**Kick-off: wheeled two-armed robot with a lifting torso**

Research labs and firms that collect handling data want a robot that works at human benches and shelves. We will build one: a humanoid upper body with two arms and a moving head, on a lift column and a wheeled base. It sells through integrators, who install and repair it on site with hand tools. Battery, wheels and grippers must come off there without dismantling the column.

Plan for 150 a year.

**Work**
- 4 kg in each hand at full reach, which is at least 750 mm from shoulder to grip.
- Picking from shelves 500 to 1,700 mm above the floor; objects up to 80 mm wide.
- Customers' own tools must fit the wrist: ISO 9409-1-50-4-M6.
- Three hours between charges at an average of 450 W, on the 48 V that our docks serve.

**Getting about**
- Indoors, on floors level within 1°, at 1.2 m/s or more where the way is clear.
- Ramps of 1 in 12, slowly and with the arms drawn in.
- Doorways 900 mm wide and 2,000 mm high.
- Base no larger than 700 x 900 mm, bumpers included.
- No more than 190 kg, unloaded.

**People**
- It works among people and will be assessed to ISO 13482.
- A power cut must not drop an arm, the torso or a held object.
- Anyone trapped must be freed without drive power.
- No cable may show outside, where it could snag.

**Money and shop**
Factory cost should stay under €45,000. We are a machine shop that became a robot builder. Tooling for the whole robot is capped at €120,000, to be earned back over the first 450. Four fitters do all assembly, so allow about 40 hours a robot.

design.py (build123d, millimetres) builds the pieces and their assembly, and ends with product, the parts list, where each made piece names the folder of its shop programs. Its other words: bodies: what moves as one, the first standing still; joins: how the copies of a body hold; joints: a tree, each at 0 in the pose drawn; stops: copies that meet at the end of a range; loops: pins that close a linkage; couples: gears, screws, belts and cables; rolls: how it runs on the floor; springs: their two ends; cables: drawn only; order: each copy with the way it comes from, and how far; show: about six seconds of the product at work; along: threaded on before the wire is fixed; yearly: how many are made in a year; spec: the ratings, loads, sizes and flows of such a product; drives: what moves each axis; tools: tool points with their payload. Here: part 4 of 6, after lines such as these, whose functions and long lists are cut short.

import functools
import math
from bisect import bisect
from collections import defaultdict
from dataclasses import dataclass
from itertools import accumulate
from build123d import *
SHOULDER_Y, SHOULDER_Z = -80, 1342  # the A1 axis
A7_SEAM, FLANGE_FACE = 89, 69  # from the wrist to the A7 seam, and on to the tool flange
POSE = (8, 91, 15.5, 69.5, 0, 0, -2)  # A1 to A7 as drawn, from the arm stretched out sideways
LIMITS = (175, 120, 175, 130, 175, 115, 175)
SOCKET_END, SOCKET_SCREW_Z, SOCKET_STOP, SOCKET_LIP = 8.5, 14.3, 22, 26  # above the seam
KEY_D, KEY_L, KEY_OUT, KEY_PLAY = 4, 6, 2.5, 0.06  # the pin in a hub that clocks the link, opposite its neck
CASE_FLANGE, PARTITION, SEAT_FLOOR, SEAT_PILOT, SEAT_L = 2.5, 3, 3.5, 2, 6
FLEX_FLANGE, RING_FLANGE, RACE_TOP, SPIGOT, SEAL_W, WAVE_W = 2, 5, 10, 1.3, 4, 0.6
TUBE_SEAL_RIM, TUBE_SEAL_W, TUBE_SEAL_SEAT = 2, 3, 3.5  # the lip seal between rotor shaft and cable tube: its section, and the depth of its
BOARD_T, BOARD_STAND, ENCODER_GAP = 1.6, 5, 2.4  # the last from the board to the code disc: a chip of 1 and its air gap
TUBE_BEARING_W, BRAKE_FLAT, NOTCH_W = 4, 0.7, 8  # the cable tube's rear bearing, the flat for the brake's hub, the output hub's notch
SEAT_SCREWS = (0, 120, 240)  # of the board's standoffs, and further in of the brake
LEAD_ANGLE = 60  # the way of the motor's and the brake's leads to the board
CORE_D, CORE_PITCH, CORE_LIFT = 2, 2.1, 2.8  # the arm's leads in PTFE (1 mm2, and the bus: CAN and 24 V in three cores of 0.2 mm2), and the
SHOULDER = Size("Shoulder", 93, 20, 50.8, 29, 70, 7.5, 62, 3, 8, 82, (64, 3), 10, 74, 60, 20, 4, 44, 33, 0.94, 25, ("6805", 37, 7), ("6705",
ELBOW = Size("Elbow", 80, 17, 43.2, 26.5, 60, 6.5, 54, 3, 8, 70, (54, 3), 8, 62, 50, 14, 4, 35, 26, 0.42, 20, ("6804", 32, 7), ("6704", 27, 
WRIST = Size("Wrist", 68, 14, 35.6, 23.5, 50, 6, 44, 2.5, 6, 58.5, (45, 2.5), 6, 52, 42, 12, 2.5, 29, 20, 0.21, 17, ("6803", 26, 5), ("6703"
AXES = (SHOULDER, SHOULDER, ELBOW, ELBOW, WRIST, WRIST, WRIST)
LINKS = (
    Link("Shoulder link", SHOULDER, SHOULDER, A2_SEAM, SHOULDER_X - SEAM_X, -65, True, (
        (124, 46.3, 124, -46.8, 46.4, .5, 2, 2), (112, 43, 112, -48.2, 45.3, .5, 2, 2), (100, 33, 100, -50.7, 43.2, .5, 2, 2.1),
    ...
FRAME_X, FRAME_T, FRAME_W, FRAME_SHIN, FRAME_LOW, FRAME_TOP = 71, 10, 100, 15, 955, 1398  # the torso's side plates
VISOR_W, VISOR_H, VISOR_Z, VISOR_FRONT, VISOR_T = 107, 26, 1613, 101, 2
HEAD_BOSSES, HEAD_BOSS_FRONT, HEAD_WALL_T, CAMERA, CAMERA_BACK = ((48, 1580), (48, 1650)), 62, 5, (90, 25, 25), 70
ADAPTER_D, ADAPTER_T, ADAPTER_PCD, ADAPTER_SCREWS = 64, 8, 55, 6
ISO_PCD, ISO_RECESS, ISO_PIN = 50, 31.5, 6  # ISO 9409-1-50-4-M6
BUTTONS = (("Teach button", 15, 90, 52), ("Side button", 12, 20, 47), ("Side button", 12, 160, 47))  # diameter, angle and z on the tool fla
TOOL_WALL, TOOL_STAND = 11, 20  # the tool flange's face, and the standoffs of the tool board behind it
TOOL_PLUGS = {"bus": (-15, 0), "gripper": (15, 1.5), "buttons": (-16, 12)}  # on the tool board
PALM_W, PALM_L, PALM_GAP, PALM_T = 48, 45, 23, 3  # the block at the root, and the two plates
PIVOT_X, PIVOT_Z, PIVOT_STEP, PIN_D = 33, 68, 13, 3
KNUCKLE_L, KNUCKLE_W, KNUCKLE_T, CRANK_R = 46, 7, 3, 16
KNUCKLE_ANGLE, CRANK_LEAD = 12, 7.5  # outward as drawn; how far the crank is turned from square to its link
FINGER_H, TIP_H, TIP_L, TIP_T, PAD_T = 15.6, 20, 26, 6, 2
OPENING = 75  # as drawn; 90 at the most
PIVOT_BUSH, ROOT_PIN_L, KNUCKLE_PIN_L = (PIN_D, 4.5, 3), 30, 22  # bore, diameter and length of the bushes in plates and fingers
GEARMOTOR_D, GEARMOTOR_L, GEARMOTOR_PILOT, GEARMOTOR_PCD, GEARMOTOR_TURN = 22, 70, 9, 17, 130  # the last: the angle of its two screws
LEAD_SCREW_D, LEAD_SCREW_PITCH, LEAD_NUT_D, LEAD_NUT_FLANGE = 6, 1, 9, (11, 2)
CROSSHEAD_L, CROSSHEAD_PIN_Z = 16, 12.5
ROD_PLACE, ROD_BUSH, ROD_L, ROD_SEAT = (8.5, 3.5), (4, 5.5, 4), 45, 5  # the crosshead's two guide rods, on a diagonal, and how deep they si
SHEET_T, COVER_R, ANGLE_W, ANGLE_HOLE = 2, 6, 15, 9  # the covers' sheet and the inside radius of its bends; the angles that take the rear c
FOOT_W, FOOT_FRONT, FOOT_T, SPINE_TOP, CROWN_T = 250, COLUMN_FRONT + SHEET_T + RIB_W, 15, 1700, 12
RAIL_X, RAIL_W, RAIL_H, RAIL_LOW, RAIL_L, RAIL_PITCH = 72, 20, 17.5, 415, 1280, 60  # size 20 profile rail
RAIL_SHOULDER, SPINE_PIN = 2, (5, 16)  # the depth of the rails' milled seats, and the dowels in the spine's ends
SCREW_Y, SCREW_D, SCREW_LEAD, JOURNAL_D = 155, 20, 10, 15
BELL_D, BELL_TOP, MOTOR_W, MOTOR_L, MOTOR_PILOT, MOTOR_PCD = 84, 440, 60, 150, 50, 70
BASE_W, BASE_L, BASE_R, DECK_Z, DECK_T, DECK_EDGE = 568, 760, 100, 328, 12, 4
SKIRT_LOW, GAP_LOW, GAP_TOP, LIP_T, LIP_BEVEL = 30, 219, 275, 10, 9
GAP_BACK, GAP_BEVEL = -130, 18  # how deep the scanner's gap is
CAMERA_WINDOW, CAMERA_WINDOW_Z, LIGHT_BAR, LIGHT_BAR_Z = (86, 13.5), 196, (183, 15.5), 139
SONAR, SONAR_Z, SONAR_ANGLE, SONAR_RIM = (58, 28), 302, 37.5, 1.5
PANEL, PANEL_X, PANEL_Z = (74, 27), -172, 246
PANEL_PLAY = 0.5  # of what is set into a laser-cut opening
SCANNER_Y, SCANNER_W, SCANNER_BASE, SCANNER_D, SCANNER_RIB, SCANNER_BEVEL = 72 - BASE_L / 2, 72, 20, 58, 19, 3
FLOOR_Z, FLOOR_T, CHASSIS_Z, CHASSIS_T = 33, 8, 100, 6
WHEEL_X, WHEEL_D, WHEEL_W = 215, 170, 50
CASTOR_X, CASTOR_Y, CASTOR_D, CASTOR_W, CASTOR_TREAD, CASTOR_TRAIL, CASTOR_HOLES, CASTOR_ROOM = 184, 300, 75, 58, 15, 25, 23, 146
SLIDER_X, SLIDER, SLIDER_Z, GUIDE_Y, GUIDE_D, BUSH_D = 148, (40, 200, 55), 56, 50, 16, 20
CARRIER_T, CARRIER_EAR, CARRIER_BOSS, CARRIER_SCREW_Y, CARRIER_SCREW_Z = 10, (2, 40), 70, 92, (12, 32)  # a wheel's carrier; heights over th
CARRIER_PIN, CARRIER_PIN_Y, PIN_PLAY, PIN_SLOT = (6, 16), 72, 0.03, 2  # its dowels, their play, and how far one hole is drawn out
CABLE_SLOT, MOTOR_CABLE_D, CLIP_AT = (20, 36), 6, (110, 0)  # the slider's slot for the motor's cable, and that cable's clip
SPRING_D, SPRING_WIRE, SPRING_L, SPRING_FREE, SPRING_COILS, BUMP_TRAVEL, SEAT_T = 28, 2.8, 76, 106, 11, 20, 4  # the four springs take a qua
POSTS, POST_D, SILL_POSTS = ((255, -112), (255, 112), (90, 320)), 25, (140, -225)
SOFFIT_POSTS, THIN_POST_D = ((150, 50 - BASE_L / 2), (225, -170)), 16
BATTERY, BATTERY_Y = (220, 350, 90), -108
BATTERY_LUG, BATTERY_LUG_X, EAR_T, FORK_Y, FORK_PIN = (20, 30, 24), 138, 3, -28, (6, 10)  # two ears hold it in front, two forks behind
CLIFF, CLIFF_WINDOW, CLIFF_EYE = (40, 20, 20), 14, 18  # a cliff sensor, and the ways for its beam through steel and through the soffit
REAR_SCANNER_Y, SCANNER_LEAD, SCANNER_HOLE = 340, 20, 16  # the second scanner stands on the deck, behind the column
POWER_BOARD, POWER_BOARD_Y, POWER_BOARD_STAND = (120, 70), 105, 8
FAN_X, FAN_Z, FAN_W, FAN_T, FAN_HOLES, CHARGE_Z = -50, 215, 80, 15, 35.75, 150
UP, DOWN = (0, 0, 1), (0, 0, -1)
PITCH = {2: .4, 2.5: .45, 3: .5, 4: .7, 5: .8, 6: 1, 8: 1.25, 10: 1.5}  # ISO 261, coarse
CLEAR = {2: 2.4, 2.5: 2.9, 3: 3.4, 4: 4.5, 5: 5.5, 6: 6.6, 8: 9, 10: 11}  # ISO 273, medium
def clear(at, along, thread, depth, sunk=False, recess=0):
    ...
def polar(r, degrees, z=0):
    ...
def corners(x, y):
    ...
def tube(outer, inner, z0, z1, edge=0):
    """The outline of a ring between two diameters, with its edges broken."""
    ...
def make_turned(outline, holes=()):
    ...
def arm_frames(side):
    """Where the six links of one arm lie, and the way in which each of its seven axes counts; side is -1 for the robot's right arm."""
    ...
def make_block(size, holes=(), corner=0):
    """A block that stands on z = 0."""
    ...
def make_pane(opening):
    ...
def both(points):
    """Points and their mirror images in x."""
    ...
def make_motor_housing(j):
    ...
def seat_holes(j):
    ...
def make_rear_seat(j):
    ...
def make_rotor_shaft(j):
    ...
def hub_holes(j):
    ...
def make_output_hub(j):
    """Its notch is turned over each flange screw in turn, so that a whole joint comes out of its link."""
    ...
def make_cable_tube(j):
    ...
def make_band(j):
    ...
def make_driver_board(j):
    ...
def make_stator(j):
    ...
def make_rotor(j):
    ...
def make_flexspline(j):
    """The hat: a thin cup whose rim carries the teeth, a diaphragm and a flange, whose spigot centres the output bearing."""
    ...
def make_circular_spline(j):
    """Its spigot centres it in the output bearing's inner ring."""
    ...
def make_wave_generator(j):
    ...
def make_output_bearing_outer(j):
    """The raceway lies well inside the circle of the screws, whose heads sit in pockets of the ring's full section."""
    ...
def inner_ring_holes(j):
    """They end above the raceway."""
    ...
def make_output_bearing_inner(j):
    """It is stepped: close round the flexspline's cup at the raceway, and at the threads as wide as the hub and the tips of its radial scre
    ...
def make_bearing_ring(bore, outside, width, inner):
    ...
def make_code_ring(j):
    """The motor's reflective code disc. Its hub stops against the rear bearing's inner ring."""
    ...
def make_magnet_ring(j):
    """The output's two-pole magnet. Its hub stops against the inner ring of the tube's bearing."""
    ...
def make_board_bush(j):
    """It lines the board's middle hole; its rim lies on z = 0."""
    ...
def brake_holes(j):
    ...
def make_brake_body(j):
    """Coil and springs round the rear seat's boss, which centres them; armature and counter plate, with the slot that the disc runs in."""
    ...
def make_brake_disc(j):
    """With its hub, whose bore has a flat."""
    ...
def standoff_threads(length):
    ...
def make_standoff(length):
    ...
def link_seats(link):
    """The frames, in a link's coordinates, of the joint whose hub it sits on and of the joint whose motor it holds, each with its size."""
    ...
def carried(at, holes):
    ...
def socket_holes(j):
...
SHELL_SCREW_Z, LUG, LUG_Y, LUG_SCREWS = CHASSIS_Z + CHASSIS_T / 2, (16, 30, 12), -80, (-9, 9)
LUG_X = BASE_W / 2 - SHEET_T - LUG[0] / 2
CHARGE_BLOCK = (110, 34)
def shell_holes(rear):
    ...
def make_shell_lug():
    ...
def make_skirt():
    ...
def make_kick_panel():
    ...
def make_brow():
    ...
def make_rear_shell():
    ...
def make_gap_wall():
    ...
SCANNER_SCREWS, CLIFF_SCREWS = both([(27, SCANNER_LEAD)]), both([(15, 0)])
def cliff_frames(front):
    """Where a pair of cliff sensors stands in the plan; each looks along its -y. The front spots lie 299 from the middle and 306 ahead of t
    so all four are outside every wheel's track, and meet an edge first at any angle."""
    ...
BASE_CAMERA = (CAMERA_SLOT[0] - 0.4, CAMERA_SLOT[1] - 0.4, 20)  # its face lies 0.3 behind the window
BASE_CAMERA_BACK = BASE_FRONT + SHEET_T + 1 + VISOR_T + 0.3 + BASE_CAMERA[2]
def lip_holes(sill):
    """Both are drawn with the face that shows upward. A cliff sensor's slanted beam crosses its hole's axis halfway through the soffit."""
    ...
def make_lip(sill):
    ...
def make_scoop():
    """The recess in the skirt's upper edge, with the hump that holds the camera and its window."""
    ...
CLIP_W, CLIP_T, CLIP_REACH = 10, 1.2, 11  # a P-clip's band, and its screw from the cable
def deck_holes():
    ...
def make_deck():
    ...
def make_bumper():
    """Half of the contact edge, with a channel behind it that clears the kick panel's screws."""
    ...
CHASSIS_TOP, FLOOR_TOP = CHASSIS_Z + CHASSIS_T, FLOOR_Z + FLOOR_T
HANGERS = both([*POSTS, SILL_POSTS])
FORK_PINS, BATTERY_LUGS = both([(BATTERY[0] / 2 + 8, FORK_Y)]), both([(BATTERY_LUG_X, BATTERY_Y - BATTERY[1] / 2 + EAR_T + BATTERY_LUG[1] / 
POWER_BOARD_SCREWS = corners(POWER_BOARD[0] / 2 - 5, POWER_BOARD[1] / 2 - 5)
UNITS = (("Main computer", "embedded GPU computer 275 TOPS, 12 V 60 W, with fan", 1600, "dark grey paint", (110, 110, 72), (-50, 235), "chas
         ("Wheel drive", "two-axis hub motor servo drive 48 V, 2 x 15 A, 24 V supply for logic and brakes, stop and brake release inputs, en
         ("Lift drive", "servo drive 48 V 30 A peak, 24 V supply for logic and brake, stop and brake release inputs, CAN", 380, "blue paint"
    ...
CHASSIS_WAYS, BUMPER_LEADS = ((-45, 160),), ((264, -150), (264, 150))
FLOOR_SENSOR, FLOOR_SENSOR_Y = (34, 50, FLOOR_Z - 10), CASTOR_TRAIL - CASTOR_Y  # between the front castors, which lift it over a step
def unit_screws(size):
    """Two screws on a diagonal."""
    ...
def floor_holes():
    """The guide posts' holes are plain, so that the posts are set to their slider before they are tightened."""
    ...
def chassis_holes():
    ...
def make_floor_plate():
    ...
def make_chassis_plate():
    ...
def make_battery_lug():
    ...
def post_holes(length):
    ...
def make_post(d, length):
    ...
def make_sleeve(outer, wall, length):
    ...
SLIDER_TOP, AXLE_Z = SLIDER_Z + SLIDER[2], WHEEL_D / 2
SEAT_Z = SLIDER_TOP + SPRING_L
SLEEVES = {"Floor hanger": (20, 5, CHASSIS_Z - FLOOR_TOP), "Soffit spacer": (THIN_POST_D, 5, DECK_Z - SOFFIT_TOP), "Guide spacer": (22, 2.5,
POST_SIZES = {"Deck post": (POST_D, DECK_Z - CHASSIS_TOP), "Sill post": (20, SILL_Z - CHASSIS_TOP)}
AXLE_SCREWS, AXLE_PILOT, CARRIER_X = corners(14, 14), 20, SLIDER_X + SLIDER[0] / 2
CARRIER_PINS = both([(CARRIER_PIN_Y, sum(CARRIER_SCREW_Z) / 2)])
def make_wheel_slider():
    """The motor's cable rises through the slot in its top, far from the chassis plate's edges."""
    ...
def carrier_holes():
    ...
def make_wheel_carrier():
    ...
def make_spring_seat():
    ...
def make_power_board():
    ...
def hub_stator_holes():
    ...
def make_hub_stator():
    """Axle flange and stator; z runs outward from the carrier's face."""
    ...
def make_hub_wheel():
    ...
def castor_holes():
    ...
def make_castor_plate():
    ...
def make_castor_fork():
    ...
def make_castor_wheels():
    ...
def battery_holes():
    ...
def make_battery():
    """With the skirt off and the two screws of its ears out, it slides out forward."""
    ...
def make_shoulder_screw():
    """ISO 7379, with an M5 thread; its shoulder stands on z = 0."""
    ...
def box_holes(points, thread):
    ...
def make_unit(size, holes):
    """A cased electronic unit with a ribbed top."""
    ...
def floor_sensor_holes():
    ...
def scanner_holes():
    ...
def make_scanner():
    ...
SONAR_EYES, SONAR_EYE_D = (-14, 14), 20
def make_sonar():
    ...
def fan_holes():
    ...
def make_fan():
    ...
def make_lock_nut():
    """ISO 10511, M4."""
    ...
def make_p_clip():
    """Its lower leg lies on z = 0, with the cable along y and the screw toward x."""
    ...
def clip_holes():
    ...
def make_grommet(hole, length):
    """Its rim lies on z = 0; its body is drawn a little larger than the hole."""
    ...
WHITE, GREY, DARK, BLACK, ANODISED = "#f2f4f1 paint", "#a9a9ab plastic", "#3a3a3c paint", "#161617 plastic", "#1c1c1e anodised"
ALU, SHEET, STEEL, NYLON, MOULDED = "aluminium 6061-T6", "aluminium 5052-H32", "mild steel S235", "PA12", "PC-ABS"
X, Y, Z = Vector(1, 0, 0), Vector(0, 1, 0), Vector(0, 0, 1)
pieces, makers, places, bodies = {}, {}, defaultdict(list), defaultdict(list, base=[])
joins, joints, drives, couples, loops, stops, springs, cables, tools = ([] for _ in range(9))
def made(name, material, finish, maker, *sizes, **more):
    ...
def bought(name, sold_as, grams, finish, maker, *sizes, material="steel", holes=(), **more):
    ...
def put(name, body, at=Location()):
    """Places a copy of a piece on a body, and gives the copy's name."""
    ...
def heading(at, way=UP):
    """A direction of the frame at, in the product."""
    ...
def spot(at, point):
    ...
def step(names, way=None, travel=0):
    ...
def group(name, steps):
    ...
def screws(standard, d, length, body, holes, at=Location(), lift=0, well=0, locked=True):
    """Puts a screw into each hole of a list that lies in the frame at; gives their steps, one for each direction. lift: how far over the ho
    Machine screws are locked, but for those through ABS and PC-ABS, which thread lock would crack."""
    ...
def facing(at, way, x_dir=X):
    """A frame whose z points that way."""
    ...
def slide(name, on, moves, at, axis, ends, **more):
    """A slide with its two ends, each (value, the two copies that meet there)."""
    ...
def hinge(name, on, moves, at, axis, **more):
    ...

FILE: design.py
def cable(d, route, finish="black rubber", bend=3.4):
    """A cable along corner points, each (body, point); a corner is rounded to bend times the diameter, or to a radius that follows its point."""
    points = [Vector(corner[1]) for corner in route]
    ways = [(b - a).normalized() for a, b in zip(points, points[1:])]
    through = [[route[0][0], list(points[0]), list(ways[0])]]
    for (body, _, *radius), p, before, after in zip(route[1:], points[1:], ways, ways[1:]):
        lead = (sum(radius) or bend * d) * math.tan(math.radians(before.get_angle(after)) / 2)
        for q, way in ((p - before * lead, before), (p + after * lead, after)):
            if (q - Vector(through[-1][1])).length > 0.8:
                through.append([body, list(q), list(way)])
    cables.append({"d": d, "finish": finish, "through": [*through, [route[-1][0], list(points[-1]), list(ways[-1])]]})


# ---------------------------------------------------------------- assembly: grippers
made("Tool flange", ALU, WHITE, make_tool_flange)
made("Gripper adapter", ALU, "aluminium", make_gripper_adapter)
made("Gripper palm", ALU, ANODISED, make_gripper_palm)
made("Gripper nose", ALU, "aluminium", make_gripper_nose)
made("Gripper plate", ALU, ANODISED, make_gripper_plate)
made("Gripper crank", "wear steel 450 HB", "blackened steel", make_knuckle, True)
made("Gripper link", "wear steel 450 HB", "blackened steel", make_knuckle, False)
made("Gripper finger", ALU, "aluminium", make_finger)
made("Finger pad", "rubber NBR", "grey rubber", make_finger_pad)
made("Gripper crosshead", ALU, "aluminium", make_crosshead)
made("Tool board", "FR4", "green", make_driver_board, WRIST)
# 29 mN m through 14 to 1 at 75% give 0.3 N m, and through the screw at 31% 600 N. The screw's lead angle of 3.3 degrees locks it, so the grip holds without power.
GEARMOTOR = (f"brushless planetary gear motor {GEARMOTOR_D} mm, 48 V 40 W, 29 mN m, 14 to 1, Hall sensors, thrust bearings, "
             f"with self-locking lead screw Tr{LEAD_SCREW_D}x{LEAD_SCREW_PITCH} and bronze nut")
bought("Gripper motor case", GEARMOTOR, 140, "black paint", make_gearmotor_case, holes=gearmotor_holes())
bought("Gripper lead screw", GEARMOTOR, 10, "bright steel", make_pin, LEAD_SCREW_D, NOSE_Z - GEARMOTOR_Z + 10)
bought("Gripper nut", GEARMOTOR, 6, "bronze", make_lead_nut, material="bronze")
for label, sizes in (("Pivot bush", PIVOT_BUSH), ("Crosshead bush", ROD_BUSH)):
    bought(label, "wrapped composite bush {} x {} x {}".format(*sizes), round(0.005 * (sizes[1] ** 2 - sizes[0] ** 2) * sizes[2], 1), "bronze", make_bush, *sizes, material="steel, bronze, PTFE")
bought("Tool board standoff", f"hexagon standoff M2.5 x {TOOL_STAND}, male-female", 1, "aluminium", make_standoff, TOOL_STAND, material="aluminium", threads=standoff_threads(TOOL_STAND))
for (label, button_d, *_), finish in zip(BUTTONS, ("#3a3a3c plastic", "#e6e8e5 plastic")):
    bought(label, f"flush push button {button_d - 3} mm, 24 V", button_d / 5, finish, make_button, button_d, material="PC")
for label, pin_d, pin_l in (("Root pin", PIN_D, ROOT_PIN_L), ("Knuckle pin", PIN_D, KNUCKLE_PIN_L), ("Crosshead rod", ROD_BUSH[0], ROD_L)):
    bought(label, f"hardened dowel pin {pin_d} m6 x {pin_l}, steel, ISO 8734", round(0.0061 * pin_d ** 2 * pin_l, 1), "bright steel", make_pin, pin_d, pin_l)
for pin_d, pin_l in ((ISO_PIN, 10), (KEY_D, KEY_L), SPINE_PIN, CARRIER_PIN):
    pieces[f"Dowel pin {pin_d}x{pin_l}"] = {"bought": f"ISO2338 {pin_d}x{pin_l}"}
    makers[f"Dowel pin {pin_d}x{pin_l}"] = functools.partial(make_pin, pin_d, pin_l)


def fit_finger(name, body, crosshead, at):
    """One parallelogram; at is the gripper's plane, with x toward this finger and y along the tool. Gives its steps and its pad."""
    across, lean, steps = heading(at), Rot(0, 0, -KNUCKLE_ANGLE), []
    knuckle = at * Pos(PIVOT_X, PIVOT_Z) * lean * Pos(0, KNUCKLE_L) * lean.inverse()
    finger = put("Gripper finger", name, knuckle)
    pad = put("Finger pad", name, knuckle * facing((PAD_X, (TIP_START + TIP_L) / 2, 0), X, Y))
    bushes = {side: [put("Pivot bush", name, knuckle * facing((x, 0, side * FINGER_H / 2), Z * -side)) for x in (0, PIVOT_STEP)] for side in (-1, 1)}
    joins.extend([[pad, finger, "glue"], *([bush, finger, "press"] for bush in bushes[-1] + bushes[1])])
    for piece, x in (("crank", PIVOT_X), ("link", PIVOT_X + PIVOT_STEP)):
        arm, root = f"{name} {piece}", at * Pos(x, PIVOT_Z) * lean
        pair = [put(f"Gripper {piece}", arm, root * Pos(0, 0, z)) for z in (-KNUCKLE_Z - KNUCKLE_T, KNUCKLE_Z)]
        pins = [put(pin, arm, root * Pos(0, y, -length / 2)) for pin, y, length in (("Root pin", 0, ROOT_PIN_L), ("Knuckle pin", KNUCKLE_L, KNUCKLE_PIN_L))]
        joins.extend([pin, plate, "press"] for pin in pins for plate in pair)
        hinge(arm, body, arm, root.position, across, range=[KNUCKLE_ANGLE - 23, KNUCKLE_ANGLE + 39])
        steps += [step(pins[1], across, KNUCKLE_PIN_L), step(pair[0], -across, 5), step(pins[0], across, ROOT_PIN_L), step(pair[1], across, 8)]
    hinge(name, f"{name} crank", name, knuckle.position, across, range=[-KNUCKLE_ANGLE - 39, 23 - KNUCKLE_ANGLE])
    loops.append({"between": [name, f"{name} link"], "at": list(spot(knuckle, (PIVOT_STEP, 0, 0))), "axis": list(across)})
    loops.append({"between": [f"{name} crank", crosshead], "type": "slot", "at": list(spot(at, (PIVOT_X - CRANK_R, CROSSHEAD_Z, 0))), "axis": list(across),
                  "along": list(heading(at, polar(1, -KNUCKLE_ANGLE - CRANK_LEAD)))})
    return group(name, [step(finger), *(step(two, across * side, 5) for side, two in bushes.items()), step(pad, -heading(at, X), 4), *steps]), pad


def fit_flange(body, at):
    """The tool flange with its buttons and its board. The buttons' leads stay in it when the gripper comes off."""
    flange, ahead, top = put("Tool flange", body, at), heading(at), TOOL_BOARD_Z + BOARD_T
    buttons = {a: put(label, body, at * facing(polar(WRIST.skin / 2 - 0.5, a, z), polar(1, a), Z)) for label, _, a, z in BUTTONS}
    posts = [put("Tool board standoff", body, at * Pos(polar(WRIST.seat_pcd / 2, a, FLANGE_FACE - TOOL_WALL)) * Rot(180, 0, 0)) for a in SEAT_SCREWS]
    board, liner = (put(name, body, at * Pos(0, 0, z)) for name, z in (("Tool board", TOOL_BOARD_Z), ("Wrist board bush", top)))
    dowel = put(f"Dowel pin {ISO_PIN}x10", body, at * Pos(polar(ISO_PCD / 2, 270, FLANGE_FACE - 6)))
    joins.extend([*([button, flange, "glue"] for button in buttons.values()), [dowel, flange, "press"], [liner, board, "press"]])
    for _, _, a, z in BUTTONS:
        for side, finish in ((-1, "black rubber"), (1, "blue rubber")):
            (x, y), turn, level = TOOL_PLUGS["buttons"], a + 2 * side, top + CORE_LIFT
            route = (polar(WRIST.skin / 2 - 9.5, turn, z), polar(18, turn, z), polar(18, turn, level), (x + 0.6 * side, y + 0.6 * side, level))
            cable(1, [(body, spot(at, p)) for p in route], finish, 3.1)
    return [group(f"{body} board", [step(board), step(liner, ahead, 4)]), group(body, [
        step(flange), step(dowel, ahead, 8), *(step(button, heading(at, polar(1, a)), 10) for a, button in buttons.items()), step(posts, -ahead, 60), step(f"@{body} board", -ahead, 32),
        *screws("ISO7380", 2.5, 5, body, [clear(polar(WRIST.seat_pcd / 2, a, TOOL_BOARD_Z), UP, 2.5, BOARD_T) for a in SEAT_SCREWS], at, well=28)])]


def fit_gripper(word, body, flange_at):
    face, name = flange_at * Pos(0, 0, FLANGE_FACE), f"{word} gripper"
    at = face * Pos(0, 0, ADAPTER_T)
    ahead, up, at_crosshead = heading(at), heading(at, Y), at * Pos(0, 0, CROSSHEAD_BACK)
    adapter, palm, nose = put("Gripper adapter", body, face), put("Gripper palm", body, at), put("Gripper nose", body, at * Pos(0, 0, NOSE_Z))
    motor = [put("Gripper motor case", body, at * Pos(0, 0, GEARMOTOR_Z)), put("Gripper lead screw", f"{name} screw", at * Pos(0, 0, GEARMOTOR_Z - 10.5))]
    rods = [put("Crosshead rod", body, at * Pos(x, y, PALM_L - ROD_SEAT)) for x, y in ROD_PLACES]
    crosshead, nut = put("Gripper crosshead", name, at_crosshead), put("Gripper nut", name, at_crosshead)
    guides = {way: [put("Crosshead bush", name, at_crosshead * Pos(x, y, z)) for x, y in ROD_PLACES] for way, z in ((-1, 0), (1, CROSSHEAD_L - ROD_BUSH[2]))}
    pins = [put("Knuckle pin", name, at * facing((x, -KNUCKLE_PIN_L / 2, CROSSHEAD_Z), Y)) for x, in both([(PIVOT_X - CRANK_R,)])]
    lower, upper = (at * facing((0, side * PALM_GAP / 2, 0), Y * side, X * -side) for side in (-1, 1))
    plates = []
    for which, frame in (("lower", lower), ("upper", upper)):
        plate, bushes = put("Gripper plate", body, frame), [put("Pivot bush", body, frame * Pos(x, z)) for x, z in PIVOTS]
        joins.extend([bush, plate, "press"] for bush in bushes)
        plates.append(group(f"{word} {which} plate", [step(plate), step(bushes, heading(frame), 5)]))
    fingers = [fit_finger(f"{word} finger {k}", body, name, at * facing((0, 0, 0), Y * side, X * -side)) for k, side in ((1, -1), (2, 1))]
    joins.extend([*([k, palm, "press"] for k in rods), *([k, crosshead, "press"] for k in (nut, *pins, *guides[-1], *guides[1]))])
    shut = math.degrees(math.asin(math.sin(math.radians(KNUCKLE_ANGLE)) - OPENING / 2 / KNUCKLE_L))
    slide(name, body, name, spot(at_crosshead, (0, 0, CROSSHEAD_L / 2)), ahead,
          [(round(PIVOT_Z + CRANK_R * math.tan(math.radians(shut + CRANK_LEAD)) - CROSSHEAD_Z, 2), [pad for _, pad in fingers]), (round(NOSE_Z - CROSSHEAD_BACK - CROSSHEAD_L, 2), [crosshead, nose])])
    hinge(f"{name} screw", body, f"{name} screw", spot(at, (0, 0, GEARMOTOR_Z - 5)), ahead)
    couples.append({"follows": f"{name} screw", "drive": name, "ratio": -360 / LEAD_SCREW_PITCH, "between": [motor[1], nut], "unit": True})
    drives.append({"joint": name, "by": motor, "rated": 600, "peak": 800, "speed": 16, "brake": False})
    tools.append({"on": nose, "at": list(spot(at, (0, 0, GRIP_Z))), "payload_kg": 4})
    # The motor's lead is plugged through the flange's bore, and then lies in a loop round the motor's tail
    low = TOOL_BOARD_Z + BOARD_T + CORE_LIFT
    loop = (polar(GEARMOTOR_D / 2, 160, GEARMOTOR_BACK + 4), polar(18.5, 195, GEARMOTOR_BACK + 4), polar(18.5, 250, GEARMOTOR_BACK), polar(18.5, 305, low), (*TOOL_PLUGS["gripper"], low))
    cable(2.2, [(body, spot(flange_at, p)) for p in loop], "red rubber", 3.1)
    on_palm, on_nose = gripper_plate_holes()[:len(PALM_SCREWS)], gripper_plate_holes()[len(PALM_SCREWS):len(PALM_SCREWS + NOSE_SCREWS)]
    return [*(steps for steps, _ in fingers), *plates,
            group(f"{word} crosshead", [step(crosshead), step(nut, ahead, CROSSHEAD_L + 2), *(step(two, ahead * way, 6) for way, two in guides.items())]),
            group(name, [
                step(palm), step(rods, ahead, 8), step(motor, -ahead, 85), *screws("ISO10642", 3, 10, body, palm_holes()["motor"], at, well=35),
                step(adapter, -ahead, 42), *screws("ISO4762", 3, 10, body, adapter_holes()["palm"], face, well=25),
                step(f"@{word} lower plate", -up, 5), *screws("ISO10642", 3, 12, body, on_palm, lower), step([f"@{word} finger 1"], up, 32), step([f"@{word} finger 2"], up, 32),
                step(f"@{word} crosshead", ahead, 85), step(pins, up, KNUCKLE_PIN_L + 2), step(nose, ahead, 65), step(f"@{word} upper plate", up, 6),
                *screws("ISO10642", 3, 12, body, on_nose, lower), *screws("ISO10642", 3, 12, body, on_palm + on_nose, upper)]),
            step(f"@{name}", ahead, FLANGE_FACE - GEARMOTOR_BACK + 5), *screws("ISO4762", 3, 10, body, adapter_holes()["flange"], face)]


# ---------------------------------------------------------------- assembly: arm joints
def list_joint(j):
    """The pieces of one size of joint; masses of bought ones as estimated from their sizes."""
    n, scale = j.name, (j.frame / 17) ** 2.6
    made(f"{n} motor housing", ALU, "aluminium", make_motor_housing, j)
    made(f"{n} rear seat", ALU, "aluminium", make_rear_seat, j)
    made(f"{n} rotor shaft", "steel C45", "bright steel", make_rotor_shaft, j)
    made(f"{n} output hub", "aluminium 7075-T6", "aluminium", make_output_hub, j)
    made(f"{n} cable tube", "stainless steel 304", "stainless steel", make_cable_tube, j)
    made(f"{n} seam band", "silicone", GREY, make_band, j)
    made(f"{n} driver board", "FR4", "green", make_driver_board, j)
    motor = f"frameless torque motor {j.motor_d} x {j.stack}, bore {j.rotor_bore}, 48 V, {j.motor_nm} N m"
    bought(f"{n} motor stator", motor, round(0.0033 * j.motor_d ** 2 * j.stack), "copper", make_stator, j, material="laminated steel, copper")
    bought(f"{n} motor rotor", motor, round(0.0065 * (j.gap_d ** 2 - j.rotor_bore ** 2) * j.stack), "nickel", make_rotor, j, material="steel, neodymium")
    reducer = f"strain wave reducer, hollow high-torque hat set {j.frame}, 100 to 1"
    bought(f"{n} flexspline", reducer, round(38 * scale), "bright steel", make_flexspline, j)
    bought(f"{n} circular spline", reducer, round(62 * scale), "grey steel", make_circular_spline, j, material="ductile iron")
    bought(f"{n} wave generator", reducer, round(45 * scale), "bright steel", make_wave_generator, j)
    roller = f"crossed roller bearing, bolted and sealed, for strain wave size {j.frame}, {j.pitch_d + 1:.0f} x {j.ring_d} x {j.spline_z - FLEX_FLANGE:g}, rollers {j.rollers[1]}"
    bought(f"{n} output bearing outer ring", roller, round(0.33 * j.frame ** 2), "bright steel", make_output_bearing_outer, j)
    bought(f"{n} output bearing inner ring", roller, round(128 * scale), "bright steel", make_output_bearing_inner, j, holes=inner_ring_holes(j))
    for where, bore, (number, outside, width) in (("front", j.journal, j.front), ("rear", j.journal, j.rear), ("tube", j.tube_d, (*j.tube_bearing, TUBE_BEARING_W))):
        grams = 0.0042 * (outside ** 2 - bore ** 2) * width
        for ring, share in (("inner", 0.35), ("outer", 0.65)):
            bought(f"{n} {where} bearing {ring} ring", f"ball bearing {number}-ZZ, {bore} x {outside} x {width}", round(grams * share, 1), "bright steel",
                   make_bearing_ring, bore, outside, width, ring == "inner")
    bought(f"{n} wave washer", f"bearing wave washer {j.rear[1] - 2.6:g} x {j.rear[1] - 0.4:g}, free height 1.5", 0.3, "blackened steel", make_turned,
           tube(j.rear[1] - 0.4, j.rear[1] - 2.6, 0, WAVE_W), material="spring steel")
    bought(f"{n} shaft seal", f"shaft seal {j.journal} x {j.journal + 8} x {SEAL_W} NBR", 2, "black rubber", make_turned, tube(j.journal + 8.2, j.journal - 0.4, 0, SEAL_W, 0.4), material="rubber NBR")
    bought(f"{n} tube seal", f"shaft seal {j.tube_d} x {j.tube_d + 2 * TUBE_SEAL_RIM} x {TUBE_SEAL_W} NBR", 0.6, "black rubber", make_turned,
           tube(j.tube_d + 2 * TUBE_SEAL_RIM + 0.2, j.tube_d - 0.4, 0, TUBE_SEAL_W, 0.3), material="rubber NBR")
    bought(f"{n} board bush", f"snap bush for a {j.board_hole} mm hole", 0.1, "white plastic", make_board_bush, j, material="PA6")
    bought(f"Lead bush {j.lead_hole:g}", f"cable bush for a {j.lead_hole:g} mm hole, {SEAT_FLOOR} long", 0.1, "black rubber", make_turned, tube(j.lead_hole + 0.2, j.lead_d + 0.2, 0, SEAT_FLOOR), material="silicone")
    # Only one of the two encoders is magnetic, so that neither disturbs the other
    bought(f"{n} motor encoder ring", f"reflective optical code disc {j.encoder_d}, bore {j.journal}, with index", 2, "aluminium", make_code_ring, j, material="aluminium")
    bought(f"{n} output encoder ring", f"two-pole magnetic encoder ring {j.magnet_d}, bore {j.tube_d}, absolute; sintered N38H, magnetised across, epoxy-coated",
           round(0.013 * (j.magnet_d ** 2 - j.tube_d ** 2), 1), "#4a3f38 plastic", make_magnet_ring, j)
    brake = f"spring-applied brake {j.brake_nm} N m, 24 V, slim, bore {j.journal + 2}"
    bought(f"{n} brake body", brake, round(0.0036 * j.motor_d ** 2 * j.brake_w), "blackened steel", make_brake_body, j, holes=brake_holes(j))
    bought(f"{n} brake disc", brake, round(0.3 * j.journal), "#6b5a48 plastic", make_brake_disc, j)

def fit_joint(name, j, fixed, output, at, out):
    """One joint: at is its frame on the link that holds it, out on the link that it turns. Gives its steps, up to the hub.
    The wave generator is pressed on while the shaft's rear end is still bare and can stand on an anvil, so that no bearing takes the force."""
    n, rotor, ahead = j.name, f"{name} rotor", heading(at)
    still = {k: put(f"{n} {k}", fixed, at) for k in ("motor housing", "motor stator", "rear seat", "brake body", "flexspline", "output bearing outer ring")}
    fast = {k: put(f"{n} {k}", rotor, at) for k in ("rotor shaft", "motor rotor", "brake disc", "wave generator", "motor encoder ring")}
    slow = {k: put(f"{n} {k}", output, out) for k in ("circular spline", "output bearing inner ring", "output hub", "cable tube", "output encoder ring")}
    front, rear, third = ([put(f"{n} {where} bearing {ring} ring", body, at * Pos(0, 0, z)) for ring, body in zip(("inner", "outer"), on)]
                          for where, z, on in (("front", -PARTITION, (rotor, fixed)), ("rear", j.rear_z, (rotor, fixed)), ("tube", j.shaft_end, (output, rotor))))
    seal = put(f"{n} shaft seal", fixed, at * Pos(0, 0, j.front[2] - PARTITION + 1))
    tube_seal = put(f"{n} tube seal", rotor, at * Pos(0, 0, j.shaft_end + TUBE_BEARING_W + TUBE_SEAL_SEAT - TUBE_SEAL_W))
    washer = put(f"{n} wave washer", fixed, at * Pos(0, 0, j.rear_z - WAVE_W))
    bush = put(f"Lead bush {j.lead_hole:g}", fixed, at * Pos(polar(j.lead_r, LEAD_ANGLE, j.seat_end)))
    board, liner = (put(f"{n} {k}", fixed, at * Pos(0, 0, z) * Rot(180, 0, 0)) for k, z in (("driver board", j.board_z), ("board bush", j.board_z - BOARD_T)))
    posts = [put("Board standoff", fixed, at * Pos(polar(j.seat_pcd / 2, a, j.seat_end)) * Rot(180, 0, 0)) for a in SEAT_SCREWS]
    key = put(f"Dowel pin {KEY_D}x{KEY_L}", output, out * facing((-j.hub_d / 2 - KEY_OUT, 0, SOCKET_SCREW_Z), X, Y))
    shaft, housing, sleeve = fast["rotor shaft"], still["motor housing"], slow["cable tube"]
    joins.extend([[still["motor stator"], housing, "glue"], [seal, housing, "press"], [front[1], housing, "glue"], [bush, still["rear seat"], "press"], [liner, board, "press"],
                  *([k, shaft, "glue"] for k in (fast["motor rotor"], fast["motor encoder ring"], fast["brake disc"], third[1])),
                  *([k, shaft, "press"] for k in (front[0], rear[0], fast["wave generator"], tube_seal)),
                  *([k, sleeve, "glue"] for k in (slow["output hub"], slow["output encoder ring"], third[0])), [key, slow["output hub"], "press"]])
    hinge(rotor, fixed, rotor, at.position, ahead)
    couples.append({"follows": rotor, "drive": name, "ratio": 101, "between": [fast["wave generator"], slow["circular spline"]], "unit": True})
    drives.append({"joint": name, "by": [still["motor stator"], fast["motor rotor"]], "rated": j.rated, "peak": j.peak, "speed": j.speed, "brake": True})
    cable(j.lead_d, [(fixed, spot(at, polar(j.lead_r, LEAD_ANGLE, z))) for z in (j.winding_end, j.board_z)], "red rubber")  # it fans out to three solder holes and a plug
    span = j.length - j.shaft_end + 5
    return [group(f"{name} shaft", [step(shaft), step(tube_seal, -ahead, 10), step(fast["motor rotor"], -ahead, span), step(front, ahead, span),
                                    step([fast["brake disc"], still["brake body"]], -ahead, 25), step(rear, -ahead, 12)]),
            group(f"{name} tube", [step(sleeve), step(third, -ahead, 8), step(slow["output encoder ring"], -ahead, 6)]),
            group(f"{name} motor", [
                step(housing), step(seal, ahead, 8), step(still["motor stator"], -ahead, 45), step(f"@{name} shaft", -ahead, span), step(washer, -ahead, 8),
                step(still["rear seat"], -ahead, 12), step(bush, -ahead, 8), *screws("ISO4762", 2, 8, fixed, [h for h in seat_holes(j) if h.d == CLEAR[2]], at), step(posts, -ahead, 10),
                step(still["flexspline"], ahead, 35), step(fast["wave generator"], ahead, 15),
                step(fast["motor encoder ring"], -ahead, 10), step(f"@{name} tube", -ahead, span + 5), step(board, -ahead, 5), step(liner, -ahead, 4),
                *screws("ISO7380", 2.5, 5, fixed, [clear(polar(j.seat_pcd / 2, a, j.board_z - BOARD_T), UP, 2.5, BOARD_T) for a in SEAT_SCREWS], at)]),
            step(f"@{name} motor", ahead, 8 - j.board_z), step([still["output bearing outer ring"], slow["output bearing inner ring"]], ahead, 32),
            *screws("ISO4762", j.screw, 14, fixed, mouth_holes(j), at, CASE_FLANGE + RING_FLANGE, 40), step(slow["circular spline"], ahead, 15), step(slow["output hub"], ahead, 26),
            *screws("ISO4762", j.screw, j.hub_screw, output, hub_holes(j)[:j.screws], out), step(key, heading(out, -X), 6)]


def fit_socket(j, link, body, out):
    """The steps that put a link on a hub, screw it fast and cover the screws. The band is a closed ring that is stretched over the link; "opened" stands for that."""
    return [step(link, heading(out), 90), *screws("ISO10642", 3, 8, body, socket_holes(j), out, well=30), {"put": [put(f"{j.name} seam band", body, out)], "in_place": "opened"}]


def bore_way(j, fixed, at, output, onward, y, side=-1):
    """A core's way from one side of a joint's board through the bush and the tube, and on along the points that onward gives; y is its place beside the others."""
    low = j.board_z - BOARD_T - CORE_LIFT
    return [*((fixed, spot(at, p)) for p in ((side * j.plug_x, y, low), (-side, y, low), (-side, y, j.case_end))), *((output, p) for p in onward(y))]


def link_way(link, at, y):
    """A core's way from the hub under a link to the board of the next joint. Its bight is long enough to be plugged in front of the link's mouth,
    before the motor goes in, and then lies in the link, where it takes up the joint's twist."""
    (_, a), (_, b) = link_seats(link)
    board, bight = BOARD_T + CORE_LIFT - b.board_z, a.skin / 4
    if link.motor_in_barrel:
        x, low = link.reach - a.hub_top, link.seam - board
        points = [(x + 12, y, 0), (x - 9, y, 0), (x - 13, y + 0.8 * bight, 0.5 * low), (b.skin / 2 + 9, y + 0.6 * bight, low + 9), (b.case_d / 2 + 3, y, low + 1), (b.plug_x, y, low)]
    else:
        z, x = link.seam - a.hub_top - 6, link.reach - board
        points = [(0, y, z + 18), (0, y, z), (y - bight, y, z), (y - bight, bight - y, z), (bight, bight - y, z), (a.skin / 2 + 5, -y, z + 1), (x, -y, -b.plug_x)]
    return [spot(at, p) for p in points]


def flange_way(at, y):
    """In the tool flange a core passes through the tool board's bush, and ends on its plug."""
    level = TOOL_BOARD_Z + BOARD_T + CORE_LIFT
    return [spot(at, p) for p in ((1, y, WRIST.hub_top - 12), (1, y, level), (TOOL_PLUGS["bus"][0], y, level))]


def wire_arm(side, ways):
    """The bus runs from board to board. One fused pair feeds A1 and A2; a second passes both, and feeds the boards from A3 on and the tool board.
    The leads of A1 lie in a bight in the chest, 250 long, so that they are plugged in front of the shoulder mount with the chest shut."""
    def feed(y):
        end, top = spot(shoulder_frame(side), (SHOULDER.plug_x, y, SHOULDER.board_z - BOARD_T - CORE_LIFT)), CONTROLLER_Z + CONTROLLER[0] / 2
        bight = ((57, top), (57, top + 20), (8, top + 20), (8, SHOULDER_Z + 8), (FRAME_X, SHOULDER_Z + 8), (FRAME_OUT + 22, end.Z))
        return [("torso", p) for p in (*((side * x, end.Y, z) for x, z in bight), end)]
    for route in (feed(0), *(way(0) for way in ways)):
        cable(CORE_D, route, "blue rubber", 3.1)
    for y, finish in ((-CORE_PITCH, "red rubber"), (CORE_PITCH, "black rubber")):
        passing = feed(2 * y) + ways[0](2 * y, 1)[1:-1] + ways[1](y, 1)
        for route in (feed(y), ways[0](y), passing, *(way(y) for way in ways[2:])):
            cable(CORE_D, route, finish, 3.1)


def fit_arm(side, word):
    """One arm, from its shoulder mount outward."""
    (frames, axes), steps, ways, fixed = arm_frames(side), [], [], "torso"
    at = shoulder_frame(side)
    for k, j in enumerate(AXES):
        name = f"{word} A{k + 1}"
        if k < len(LINKS):
            (socket, _), (mouth, _) = link_seats(LINKS[k])
            piece, frame, out = LINKS[k].name, frames[k], frames[k] * socket
            onward = functools.partial(link_way, LINKS[k], frame)
        else:
            piece, out = "Tool flange", at * Rot(0, 0, 180 * (heading(at, Y).Z < 0) - side * POSE[k])
            frame, onward = out, functools.partial(flange_way, out)
        output = f"{word} {piece.lower()}"
        hinge(name, fixed, output, at.position, axes[k], range=[-LIMITS[k] - POSE[k], LIMITS[k] - POSE[k]])
        steps += fit_joint(name, j, fixed, output, at, out)
        couples[-1]["ratio"] *= round(axes[k].dot(heading(at)))
        if k == len(LINKS):
            steps += fit_flange(output, out)
        steps += fit_socket(j, f"@{output}" if k == len(LINKS) else put(piece, output, frame), output, out)
        ways.append(functools.partial(bore_way, j, fixed, at, output, onward))
        fixed, at = output, frame * mouth if k < len(LINKS) else out
    wire_arm(side, ways)
    return steps + fit_gripper(word, fixed, at)


for size in (SHOULDER, ELBOW, WRIST):
    list_joint(size)
for arm_link in LINKS:
    made(arm_link.name, "aluminium A356", WHITE, make_link, arm_link)
bought("Board standoff", f"hexagon standoff M2.5 x {BOARD_STAND}, male-female", 0.9, "nickel", make_standoff, BOARD_STAND, material="brass", threads=standoff_threads(BOARD_STAND))


# ---------------------------------------------------------------- assembly: base
made("Chassis plate", STEEL, "black paint", make_chassis_plate)
made("Floor plate", STEEL, "black paint", make_floor_plate)
made("Deck", ALU, WHITE, make_deck)
made("Wheel slider", ALU, "aluminium", make_wheel_slider)
made("Wheel carrier", ALU, "aluminium", make_wheel_carrier)
made("Shell lug", ALU, "aluminium", make_shell_lug)
made("Battery lug", ALU, "aluminium", make_battery_lug)
made("Spring seat", ALU, "aluminium", make_spring_seat)
made("Suspension spring", "spring steel", "zinc steel", make_sleeve, SPRING_D, SPRING_WIRE, SPRING_L)
made("Power board", "FR4", "green", make_power_board)
for label, sizes in SLEEVES.items():
    made(label, ALU, "aluminium", make_sleeve, *sizes)
for label, sizes in POST_SIZES.items():
    made(label, ALU, "aluminium", make_post, *sizes)
for label, maker in (("Skirt", make_skirt), ("Kick panel", make_kick_panel), ("Brow", make_brow), ("Rear shell", make_rear_shell), ("Gap wall", make_gap_wall)):
    made(label, SHEET, WHITE, maker)
made("Sill", "ABS", WHITE, make_lip, True)
made("Soffit", "ABS", WHITE, make_lip, False)
made("Scoop", NYLON, WHITE, make_scoop)
made("Camera window", "acrylic", "#0b2a45 plastic", make_pane, CAMERA_WINDOW)
GUIDE_L, HUB_MOTOR, CASTOR = DECK_Z - FLOOR_TOP, "hub servo motor 170 mm, 48 V 250 W, 20 N m, polyurethane tyre, encoder, spring-applied brake 12 N m", "twin-wheel swivel castor 75 mm, 100 kg"
bought("Guide post", f"hardened shaft {GUIDE_D} h6 x {GUIDE_L}, both ends tapped M8", 435, "bright steel", make_post, GUIDE_D, GUIDE_L, holes=post_holes(GUIDE_L))
bought("Guide bush", f"wrapped plain bearing {GUIDE_D} x {BUSH_D} x 25", 22, "bronze", make_turned, tube(BUSH_D + 0.05, GUIDE_D + 0.06, 0, 25), material="bronze")
bought("Cable clip", f"nylon P-clip {MOTOR_CABLE_D} mm, {CLIP_W} wide, M4, black", 0.7, BLACK, make_p_clip, material="PA6")
bought("Hub motor stator", HUB_MOTOR, 2600, "black paint", make_hub_stator, holes=hub_stator_holes())
bought("Drive wheel", HUB_MOTOR, 1900, "black rubber", make_hub_wheel, material="aluminium, polyurethane")
bought("Castor plate", CASTOR, 240, "black paint", make_castor_plate, holes=castor_holes())
bought("Castor fork", CASTOR, 300, "black paint", make_castor_fork, material="aluminium")
bought("Castor wheels", CASTOR, 190, BLACK, make_castor_wheels, material="polyurethane")
bought("Battery", "lithium iron phosphate battery 48 V 30 Ah, with protection circuit, thermistor and fuse", 14000, "blue paint", make_battery, material="cells in a steel case")
bought("Shoulder screw", f"shoulder screw {FORK_PIN[0]} x {FORK_PIN[1]}, M5, ISO 7379, 12.9", 5.9, "blackened steel", make_shoulder_screw,
       threads=[{"male": True, "d": 5, "pitch": PITCH[5], "from": [0, 0, 0], "to": [0, 0, -9.5]}])
bought("Power board standoff", f"hexagon standoff M2.5 x {POWER_BOARD_STAND}, male-female", 1.1, "nickel", make_standoff, POWER_BOARD_STAND, material="brass", threads=standoff_threads(POWER_BOARD_STAND))
for label, sold_as, grams, finish, size, *_ in UNITS:
    bought(label, sold_as, grams, finish, make_unit, size, box_holes(unit_screws(size), 4), material="aluminium, electronics", holes=box_holes(unit_screws(size), 4))
bought("Cliff sensor", "time-of-flight cliff sensor 24 V 0.5 W, beam 45 degrees down, switching output", 18, BLACK, make_block, CLIFF, box_holes(CLIFF_SCREWS, 3), 2,
       material="ABS", holes=box_holes(CLIFF_SCREWS, 3))
bought("Floor sensor", "optical floor-tracking sensor 12 V 1 W", 45, BLACK, make_block, FLOOR_SENSOR, floor_sensor_holes(), 4, material="ABS", holes=floor_sensor_holes())
bought("Laser scanner", "safety laser scanner 25 m, protective field 3 m, two safe outputs, 24 V 4 W, Ethernet", 250, "#38383a plastic", make_scanner, material="PC", holes=scanner_holes())
bought("Depth camera", "stereo depth camera 5 V 3 W, USB 3", 75, "dark grey paint", make_depth_camera, CAMERA, camera_holes(), material="aluminium, glass", holes=camera_holes())
bought("Base camera", "slim stereo depth camera module 5 V 3 W, USB 3", 25, "dark grey paint", make_depth_camera, BASE_CAMERA, material="aluminium, glass")
RANGE_SENSOR = "ultrasonic range sensor, twin head, 12 V 0.3 W"
bought("Range sensor", RANGE_SENSOR, 26, "#26272a plastic", make_sonar, material="ABS")
bought("Range sensor eye", RANGE_SENSOR, 3, "#12324f plastic", make_pin, SONAR_EYE_D, 5, material="aluminium")
bought("Light bar", "LED status light bar 24 V 3 W", 45, "#4a4a4b plastic", make_flanged, [v - PANEL_PLAY for v in LIGHT_BAR], 12, 4, 2, -2 - SHEET_T, 7.4, material="PC")
bought("Status display", "battery status display 12 V 1 W", 30, BLACK, make_flanged, [v - 6 - PANEL_PLAY for v in PANEL], 15, 3, 2, 0, 1, material="ABS")
bought("Charge contacts", "charging contact block 58 V 20 A, with a relay that closes only in the dock", 130, BLACK, make_flanged, [v - PANEL_PLAY for v in CHARGE_BLOCK], 20, 4, 2, -2 - SHEET_T, 3, material="PA6, brass")
bought("Fan", "fan 80 x 15, 24 V 2 W", 60, BLACK, make_fan, material="PBT")
pieces["Lock nut M4"], makers["Lock nut M4"] = {"bought": "ISO10511 M4"}, make_lock_nut
bought("Bumper", "safety contact edge, two-wire, 8.2 k end resistor, made to shape", 350, "#a7a4a7 rubber", make_bumper, material="rubber EPDM")
for hole_d, grommet_l in ((LEAD_WAY, 6), (SCANNER_HOLE, 10), (HARNESS_HOLE, FOOT_T)):
    bought(f"Cable grommet {hole_d}", f"push-in grommet for a {hole_d} mm hole", round(0.012 * hole_d * grommet_l), "black rubber", make_grommet, hole_d, grommet_l, material="rubber EPDM")
AT_FLOOR, AT_CHASSIS, AT_DECK, AT_SILL = (Pos(0, 0, z) for z in (FLOOR_Z, CHASSIS_Z, DECK_Z, SILL_Z))
wheels = []


def grommet(hole, wall, at):
    joins.append([put(f"Cable grommet {hole}", "base", at), wall, "press"])
    return joins[-1][0]


def fit_units(plate, top):
    return [step([put(name, "base", Pos(x, y, top)) for name, *_, (x, y), on in UNITS if on == plate], Z, 10)]


def fit_castor(name, x, y):
    axle = Vector(x, y + CASTOR_TRAIL, CASTOR_D / 2)
    unit = [put("Castor plate", "base", Pos(x, y)), put("Castor fork", f"{name} fork", Pos(x, y)), put("Castor wheels", f"{name} wheels", facing(axle, X, Y))]
    hinge(f"{name} swivel", "base", f"{name} fork", (x, y, CHASSIS_Z - 12), Z)
    hinge(f"{name} wheels", f"{name} fork", f"{name} wheels", axle, X)
    wheels.append([f"{name} wheels", unit[-1]])
    return step(unit, -Z, 10)


def fit_slider(side, word, floor):
    """Two springs press it down along its guide posts."""
    body, at = f"{word} slider", Pos(side * SLIDER_X, 0, SLIDER_Z) * Rot(0, 0, 90 - 90 * side)
    slider, pins = put("Wheel slider", body, at), [put("Dowel pin {}x{}".format(*CARRIER_PIN), body, at * facing(((SLIDER[0] - CARRIER_PIN[1]) / 2, y, z), X, Y)) for y, z in CARRIER_PINS]
    low, high = ([put("Guide bush", body, at * Pos(0, y, z)) for y in (-GUIDE_Y, GUIDE_Y)] for z in (0, SLIDER[2] - 25))
    coils, seats, spacers = ([put(name, "base", Pos(side * SLIDER_X, y, z)) for y in (-side * GUIDE_Y, side * GUIDE_Y)]
                             for name, z in (("Suspension spring", SLIDER_TOP), ("Spring seat", SEAT_Z), ("Guide spacer", SEAT_Z + SEAT_T)))
    joins.extend([k, slider, "press"] for k in low + high + pins)
    springs.extend({"copy": coil, "from": [body, [side * SLIDER_X, y, SLIDER_TOP]], "to": ["base", [side * SLIDER_X, y, SEAT_Z]]} for coil, y in zip(coils, (-side * GUIDE_Y, side * GUIDE_Y)))
    slide(f"{word} suspension", "base", body, (side * SLIDER_X, 0, AXLE_Z), Z, [(FLOOR_TOP - SLIDER_Z, [slider, floor]), (BUMP_TRAVEL, [high[0], seats[0]])], holds_by="load")
    return [group(body, [step(slider), step(low, -Z, 26), step(high, Z, 26), step(pins, X * side, 10)]),
            step(f"@{body}", Z, DECK_Z), step(coils, Z, DECK_Z - SLIDER_TOP), step(seats, Z, DECK_Z - SLIDER_TOP), step(spacers, Z, DECK_Z - SEAT_Z)]


def fit_wheel(side, word):
    """A hub motor is screwed to its carrier on the bench. The two go in from the side when the frame is complete, and come out the same way."""
    body, at, hub = f"{word} slider", *(facing((side * x, 0, z), X * side, Y * side) for x, z in ((CARRIER_X, SLIDER_Z), (CARRIER_X + CARRIER_T, AXLE_Z)))
    motor = [put("Hub motor stator", body, hub), put("Drive wheel", f"{word} wheel", hub)]
    hinge(f"{word} wheel", body, f"{word} wheel", (side * WHEEL_X, 0, AXLE_Z), X)
    drives.append({"joint": f"{word} wheel", "by": motor, "rated": 20, "peak": 45, "speed": round(math.degrees(1500 / AXLE_Z)), "brake": True})
    wheels.append([f"{word} wheel", motor[1]])
    return [group(f"{word} wheel", [step(put("Wheel carrier", body, at)), step(motor, X * side, 12), *screws("ISO10642", 6, 16, body, carrier_holes()["motor"], at)]),
            step(f"@{word} wheel", X * side, BASE_W / 2 - CARRIER_X + 5), *screws("ISO4762", 6, 20, body, carrier_holes()["slider"], at, well=95)]


def fit_chassis():
    on_chassis, on_floor = chassis_holes(), floor_holes()
    chassis, floor = put("Chassis plate", "base", AT_CHASSIS), put("Floor plate", "base", AT_FLOOR)
    board_at = Pos(0, POWER_BOARD_Y, CHASSIS_TOP + POWER_BOARD_STAND)
    grommets = {plate: [grommet(LEAD_WAY, plate, Pos(x, y, top)) for x, y in BUMPER_LEADS] for plate, top in ((chassis, CHASSIS_TOP), (floor, FLOOR_TOP))}
    return [step(chassis), step(grommets[chassis], Z, 8), step([put("Cliff sensor", "base", Pos(0, 0, CHASSIS_TOP) * at) for at in cliff_frames(False)], Z, 5),
            *screws("ISO7380", 3, 12, "base", on_chassis["cliff"], AT_CHASSIS, locked=False),
            *(fit_castor(f"castor {k}", x, y) for k, (x, y) in enumerate(corners(CASTOR_X, CASTOR_Y), 1)), *screws("ISO4762", 6, 12, "base", on_chassis["castors"], AT_CHASSIS),
            *fit_units("chassis", CHASSIS_TOP), *screws("ISO7380", 4, 12, "base", on_chassis["units"], AT_CHASSIS),
            step([put("Power board standoff", "base", Pos(x, POWER_BOARD_Y + y, CHASSIS_TOP)) for x, y in POWER_BOARD_SCREWS], Z, 10), step(put("Power board", "base", board_at), Z, 5),
            *screws("ISO7380", 2.5, 5, "base", [clear((x, y, BOARD_T), DOWN, 2.5, BOARD_T) for x, y in POWER_BOARD_SCREWS], board_at),
            step([put("Shoulder screw", "base", Pos(x, y, CHASSIS_TOP)) for x, y in FORK_PINS], Z, 12),
            step([put("Battery lug", "base", Pos(x, y, CHASSIS_TOP)) for x, y in BATTERY_LUGS], Z, 5), *screws("ISO4762", 5, 14, "base", on_chassis["lugs"], AT_CHASSIS),
            group("floor", [step(floor), step(grommets[floor], Z, 8), *fit_units("floor", FLOOR_TOP), *screws("ISO7380", 4, 12, "base", on_floor["units"], AT_FLOOR),
                            step(put("Floor sensor", "base", Pos(0, FLOOR_SENSOR_Y, FLOOR_Z - FLOOR_SENSOR[2])), -Z, 5), *screws("ISO7380", 3, 12, "base", on_floor["sensor"], AT_FLOOR, locked=False),
                            step([put("Guide post", "base", Pos(x, y, FLOOR_TOP)) for x, y in corners(SLIDER_X, GUIDE_Y)], Z, 5), *screws("ISO7380", 8, 25, "base", on_floor["guides"], AT_FLOOR),
                            step([put("Floor hanger", "base", Pos(x, y, FLOOR_TOP)) for x, y in HANGERS], Z, 5)]),
            step("@floor", -Z, DECK_Z), step([put("Deck post" if (abs(x), y) in POSTS else "Sill post", "base", Pos(x, y, CHASSIS_TOP)) for x, y in HANGERS], Z, 5),
            *screws("ISO10642", 8, 90, "base", on_floor["hangers"], AT_FLOOR), *fit_slider(-1, "right", floor), *fit_slider(1, "left", floor)]


def sonar_frame(side):
    """In the middle of the brow, or on one of its corners."""
    way = Vector(polar(1, side * SONAR_ANGLE - 90))
    return facing(Vector(side * (BASE_W / 2 - BASE_R), BASE_FRONT + BASE_R, SONAR_Z) + way * (BASE_R - 1.5 * abs(side)), way, Z.cross(way))


def fit_front():
    """Sill and scanner, then the deck with the soffit and the brow under it."""
    on_sill, flipped = lip_holes(True), Pos(0, 0, SOFFIT_TOP) * Rot(0, 180, 0)
    wall, brow, sill, soffit = put("Gap wall", "base"), put("Brow", "base"), put("Sill", "base", AT_SILL), put("Soffit", "base", flipped)
    deck, clips = put("Deck", "base", AT_DECK), [facing((x, CLIP_AT[1], DECK_Z), -Z, Y) for x in (-CLIP_AT[0], CLIP_AT[0])]
    display = put("Status display", "base", facing((PANEL_X, GAP_BACK, PANEL_Z), -Y))
    sonars = {side: [put("Range sensor", "base", sonar_frame(side)), *(put("Range sensor eye", "base", sonar_frame(side) * Pos(x, 0, -5)) for x in SONAR_EYES)] for side in (-1, 0, 1)}
    # The long seams between plastics and sheet are bonded with elastic foam tape; they are drawn shut
    joins.extend([a, b, "glue"] for a, b in ((wall, sill), (display, wall), (brow, soffit), *((s[0], brow) for s in sonars.values())))
    return [group("sill", [step(sill), step(put("Laser scanner", "base", Pos(0, SCANNER_Y, GAP_LOW)), Z, 5), *screws("ISO7380", 3, 16, "base", on_sill["scanner"], AT_SILL, locked=False),
                           step(wall, Y, 20), step(display, -Y, 16)]),
            step("@sill", Z, 130), *screws("ISO10642", 8, 25, "base", on_sill["posts"], AT_SILL, locked=False),
            group("brow", [step(soffit), step([put("Cliff sensor", "base", Pos(0, 0, SOFFIT_TOP) * at) for at in cliff_frames(True)], Z, 5),
                           *screws("ISO10642", 3, 16, "base", lip_holes(False)["cliff"], flipped, locked=False),
                           step(brow, Z, 5), *(step(unit, heading(sonar_frame(side)), 22) for side, unit in sonars.items())]),
            group("deck", [step(deck), step(grommet(SCANNER_HOLE, deck, facing((0, REAR_SCANNER_Y + SCANNER_LEAD, DECK_Z), -Z)), -Z, 12), step([put("Cable clip", "base", at) for at in clips], -Z, 5),
                           *screws("ISO7380", 4, 8, "base", [h for at in clips for h in carried(at, clip_holes())], locked=False),
                           step([put("Soffit spacer", "base", Pos(x, y, SOFFIT_TOP)) for x, y in both(SOFFIT_POSTS)], -Z, 5), step("@brow", -Z, 45),
                           *screws("ISO10642", 5, 60, "base", lip_holes(False)["posts"], flipped, locked=False),
                           step([put("Shell lug", "base", Pos(side * LUG_X, LUG_Y, DECK_Z - LUG[2]) * Rot(0, 0, 90 - 90 * side)) for side in (-1, 1)], -Z, 5),
                           *screws("ISO10642", 4, 20, "base", deck_holes()["lugs"], AT_DECK)]),
            step("@deck", Z, 60), *screws("ISO10642", 8, 25, "base", deck_holes()["posts"], AT_DECK)]

def fit_skirt():
    """The battery slides in from the front, and the skirt with its camera closes over it."""
    skirt, scoop, at_battery = put("Skirt", "base"), put("Scoop", "base"), Pos(0, BATTERY_Y, CHASSIS_TOP)
    bar, window = put("Light bar", "base", facing((0, BASE_FRONT, LIGHT_BAR_Z), -Y)), put("Camera window", "base", facing((0, BASE_FRONT + SHEET_T + 1 + VISOR_T, CAMERA_WINDOW_Z), -Y))
    camera = put("Base camera", "base", facing((0, BASE_CAMERA_BACK, CAMERA_WINDOW_Z), -Y))
    joins.extend([a, b, "glue"] for a, b in ((bar, skirt), (scoop, skirt), (window, scoop), (camera, scoop)))
    return [step(put("Battery", "base", at_battery), -Y, 460), *screws("ISO4762", 6, 16, "base", battery_holes(), at_battery, locked=False),
            group("skirt", [step(skirt), step(bar, Y, 6), step(scoop, Y, 5), step(window, -Y, 4), step(camera, Y, 25)]), step("@skirt", -Y, 280),
            *screws("ISO10642", 3, 8, "base", shell_holes(False)), step(put("Kick panel", "base", facing((0, BASE_FRONT + SHEET_T, 0), -Y)), -Y, 5),
            *screws("ISO7380", 4, 8, "base", floor_holes()["kick"], AT_FLOOR, SHEET_T)]


def fit_rear():
    fan_at = facing((FAN_X, -BASE_FRONT - SHEET_T, FAN_Z), -Y)
    shell, contacts = put("Rear shell", "base"), put("Charge contacts", "base", facing((0, -BASE_FRONT, CHARGE_Z), Y))
    front, rear = (put("Bumper", "base", Rot(0, 0, angle)) for angle in (0, 180))
    joins.extend([[contacts, shell, "glue"], [front, "Skirt-1", "glue"], [rear, shell, "glue"]])
    return [step(put("Laser scanner", "base", Pos(0, REAR_SCANNER_Y, DECK_Z + DECK_T)), Z, 5), *screws("ISO4762", 3, 18, "base", deck_holes()["scanner"], AT_DECK, locked=False),
            group("rear shell", [step(shell), step(contacts, -Y, 6), step(put("Fan", "base", fan_at), -Y, 5), *screws("ISO7380", 4, 25, "base", fan_holes(), fan_at, SHEET_T, locked=False),
                                 step([put("Lock nut M4", "base", fan_at * Pos(x, y, FAN_T)) for x, y in corners(FAN_HOLES, FAN_HOLES)], -Y, 10)]),
            step("@rear shell", Y, 500), *screws("ISO10642", 3, 8, "base", shell_holes(True)), step(front, -Y, 400), step(rear, Y, 400)]


# ---------------------------------------------------------------- assembly: column and lift
made("Column spine", "aluminium 6063-T6", ANODISED, make_spine)
made("Column foot", ALU, "aluminium", make_column_foot)
made("Crown plate", ALU, "aluminium", make_crown_plate)
made("Motor bell", ALU, "aluminium", make_motor_bell)
made("Carriage plate", ALU, ANODISED, make_carriage_plate)
made("Carriage blade", "stainless steel 304", "stainless steel", make_blade)
made("Nut housing", ALU, "aluminium", make_nut_housing)
made("Column front cover", SHEET, WHITE, make_front_cover)
made("Cover rib", "aluminium 6063-T6", "aluminium", make_cover_rib)
made("Cover angle", "aluminium 6063-T6", "aluminium", make_cover_angle)
made("Height vane", STEEL, "zinc steel", make_height_vane)
made("Column rear cover", SHEET, WHITE, make_rear_cover)
made("Column cap", MOULDED, WHITE, make_column_cap)
RAIL, BALL_SCREW = f"profile rail guide size {RAIL_W}, {RAIL_L} long, with two self-lubricating blocks", f"ball screw {SCREW_D} x {SCREW_LEAD}, C7, with flanged nut"
LIFT_MOTOR = "servo motor 60 mm, 48 V 400 W, 1.27 N m, 3000 rpm, with spring-applied brake 2 N m and multi-turn encoder"
NUT_THREAD, BUTTON_THREAD = {"d": JOURNAL_D, "pitch": 1}, {"d": 22, "pitch": 1.5}
bought("Profile rail", RAIL, 2830, "bright steel", make_rail)
bought("Rail block", RAIL, 300, "bright steel", make_rail_block, holes=block_holes())
bought("Ball screw", BALL_SCREW, 2950, "bright steel", make_ball_screw, threads=[{"male": True, **NUT_THREAD, "from": [0, 0, BELL_TOP - 32], "to": [0, 0, BELL_TOP - 17]}])
bought("Ball nut", BALL_SCREW, 340, "bright steel", make_ball_nut, holes=[NIPPLE_PORT])
bought("Grease nipple", "grease nipple M6, DIN 71412 A, straight", 3.1, "zinc steel", make_grease_nipple, material="zinc steel",
       threads=[{"male": True, "d": 6, "pitch": PITCH[6], "from": [0, 0, -5.5], "to": [0, 0, 0]}])
for label, sold_as, flange, pilot in (("Fixed support", "screw support FK15, paired angular-contact bearings", 15, 17), ("Floating support", "screw support FF15, ball bearing", 9, 8)):
    bought(f"{label} housing", sold_as, 10 * (flange + pilot), "blackened steel", make_support_housing, flange, pilot)
    bought(f"{label} inner ring", sold_as, round(1.5 * (pilot + (flange if flange > 10 else 1))), "bright steel", make_turned, tube(22, JOURNAL_D - 0.015, -pilot, flange if flange > 10 else 1))
bought("Screw lock nut", "bearing lock nut M15 x 1", 28, "blackened steel", make_turned, tube(25, JOURNAL_D, 0, 12, 0.5), threads=[{"male": False, **NUT_THREAD, "from": [0, 0, 0], "to": [0, 0, 12]}])
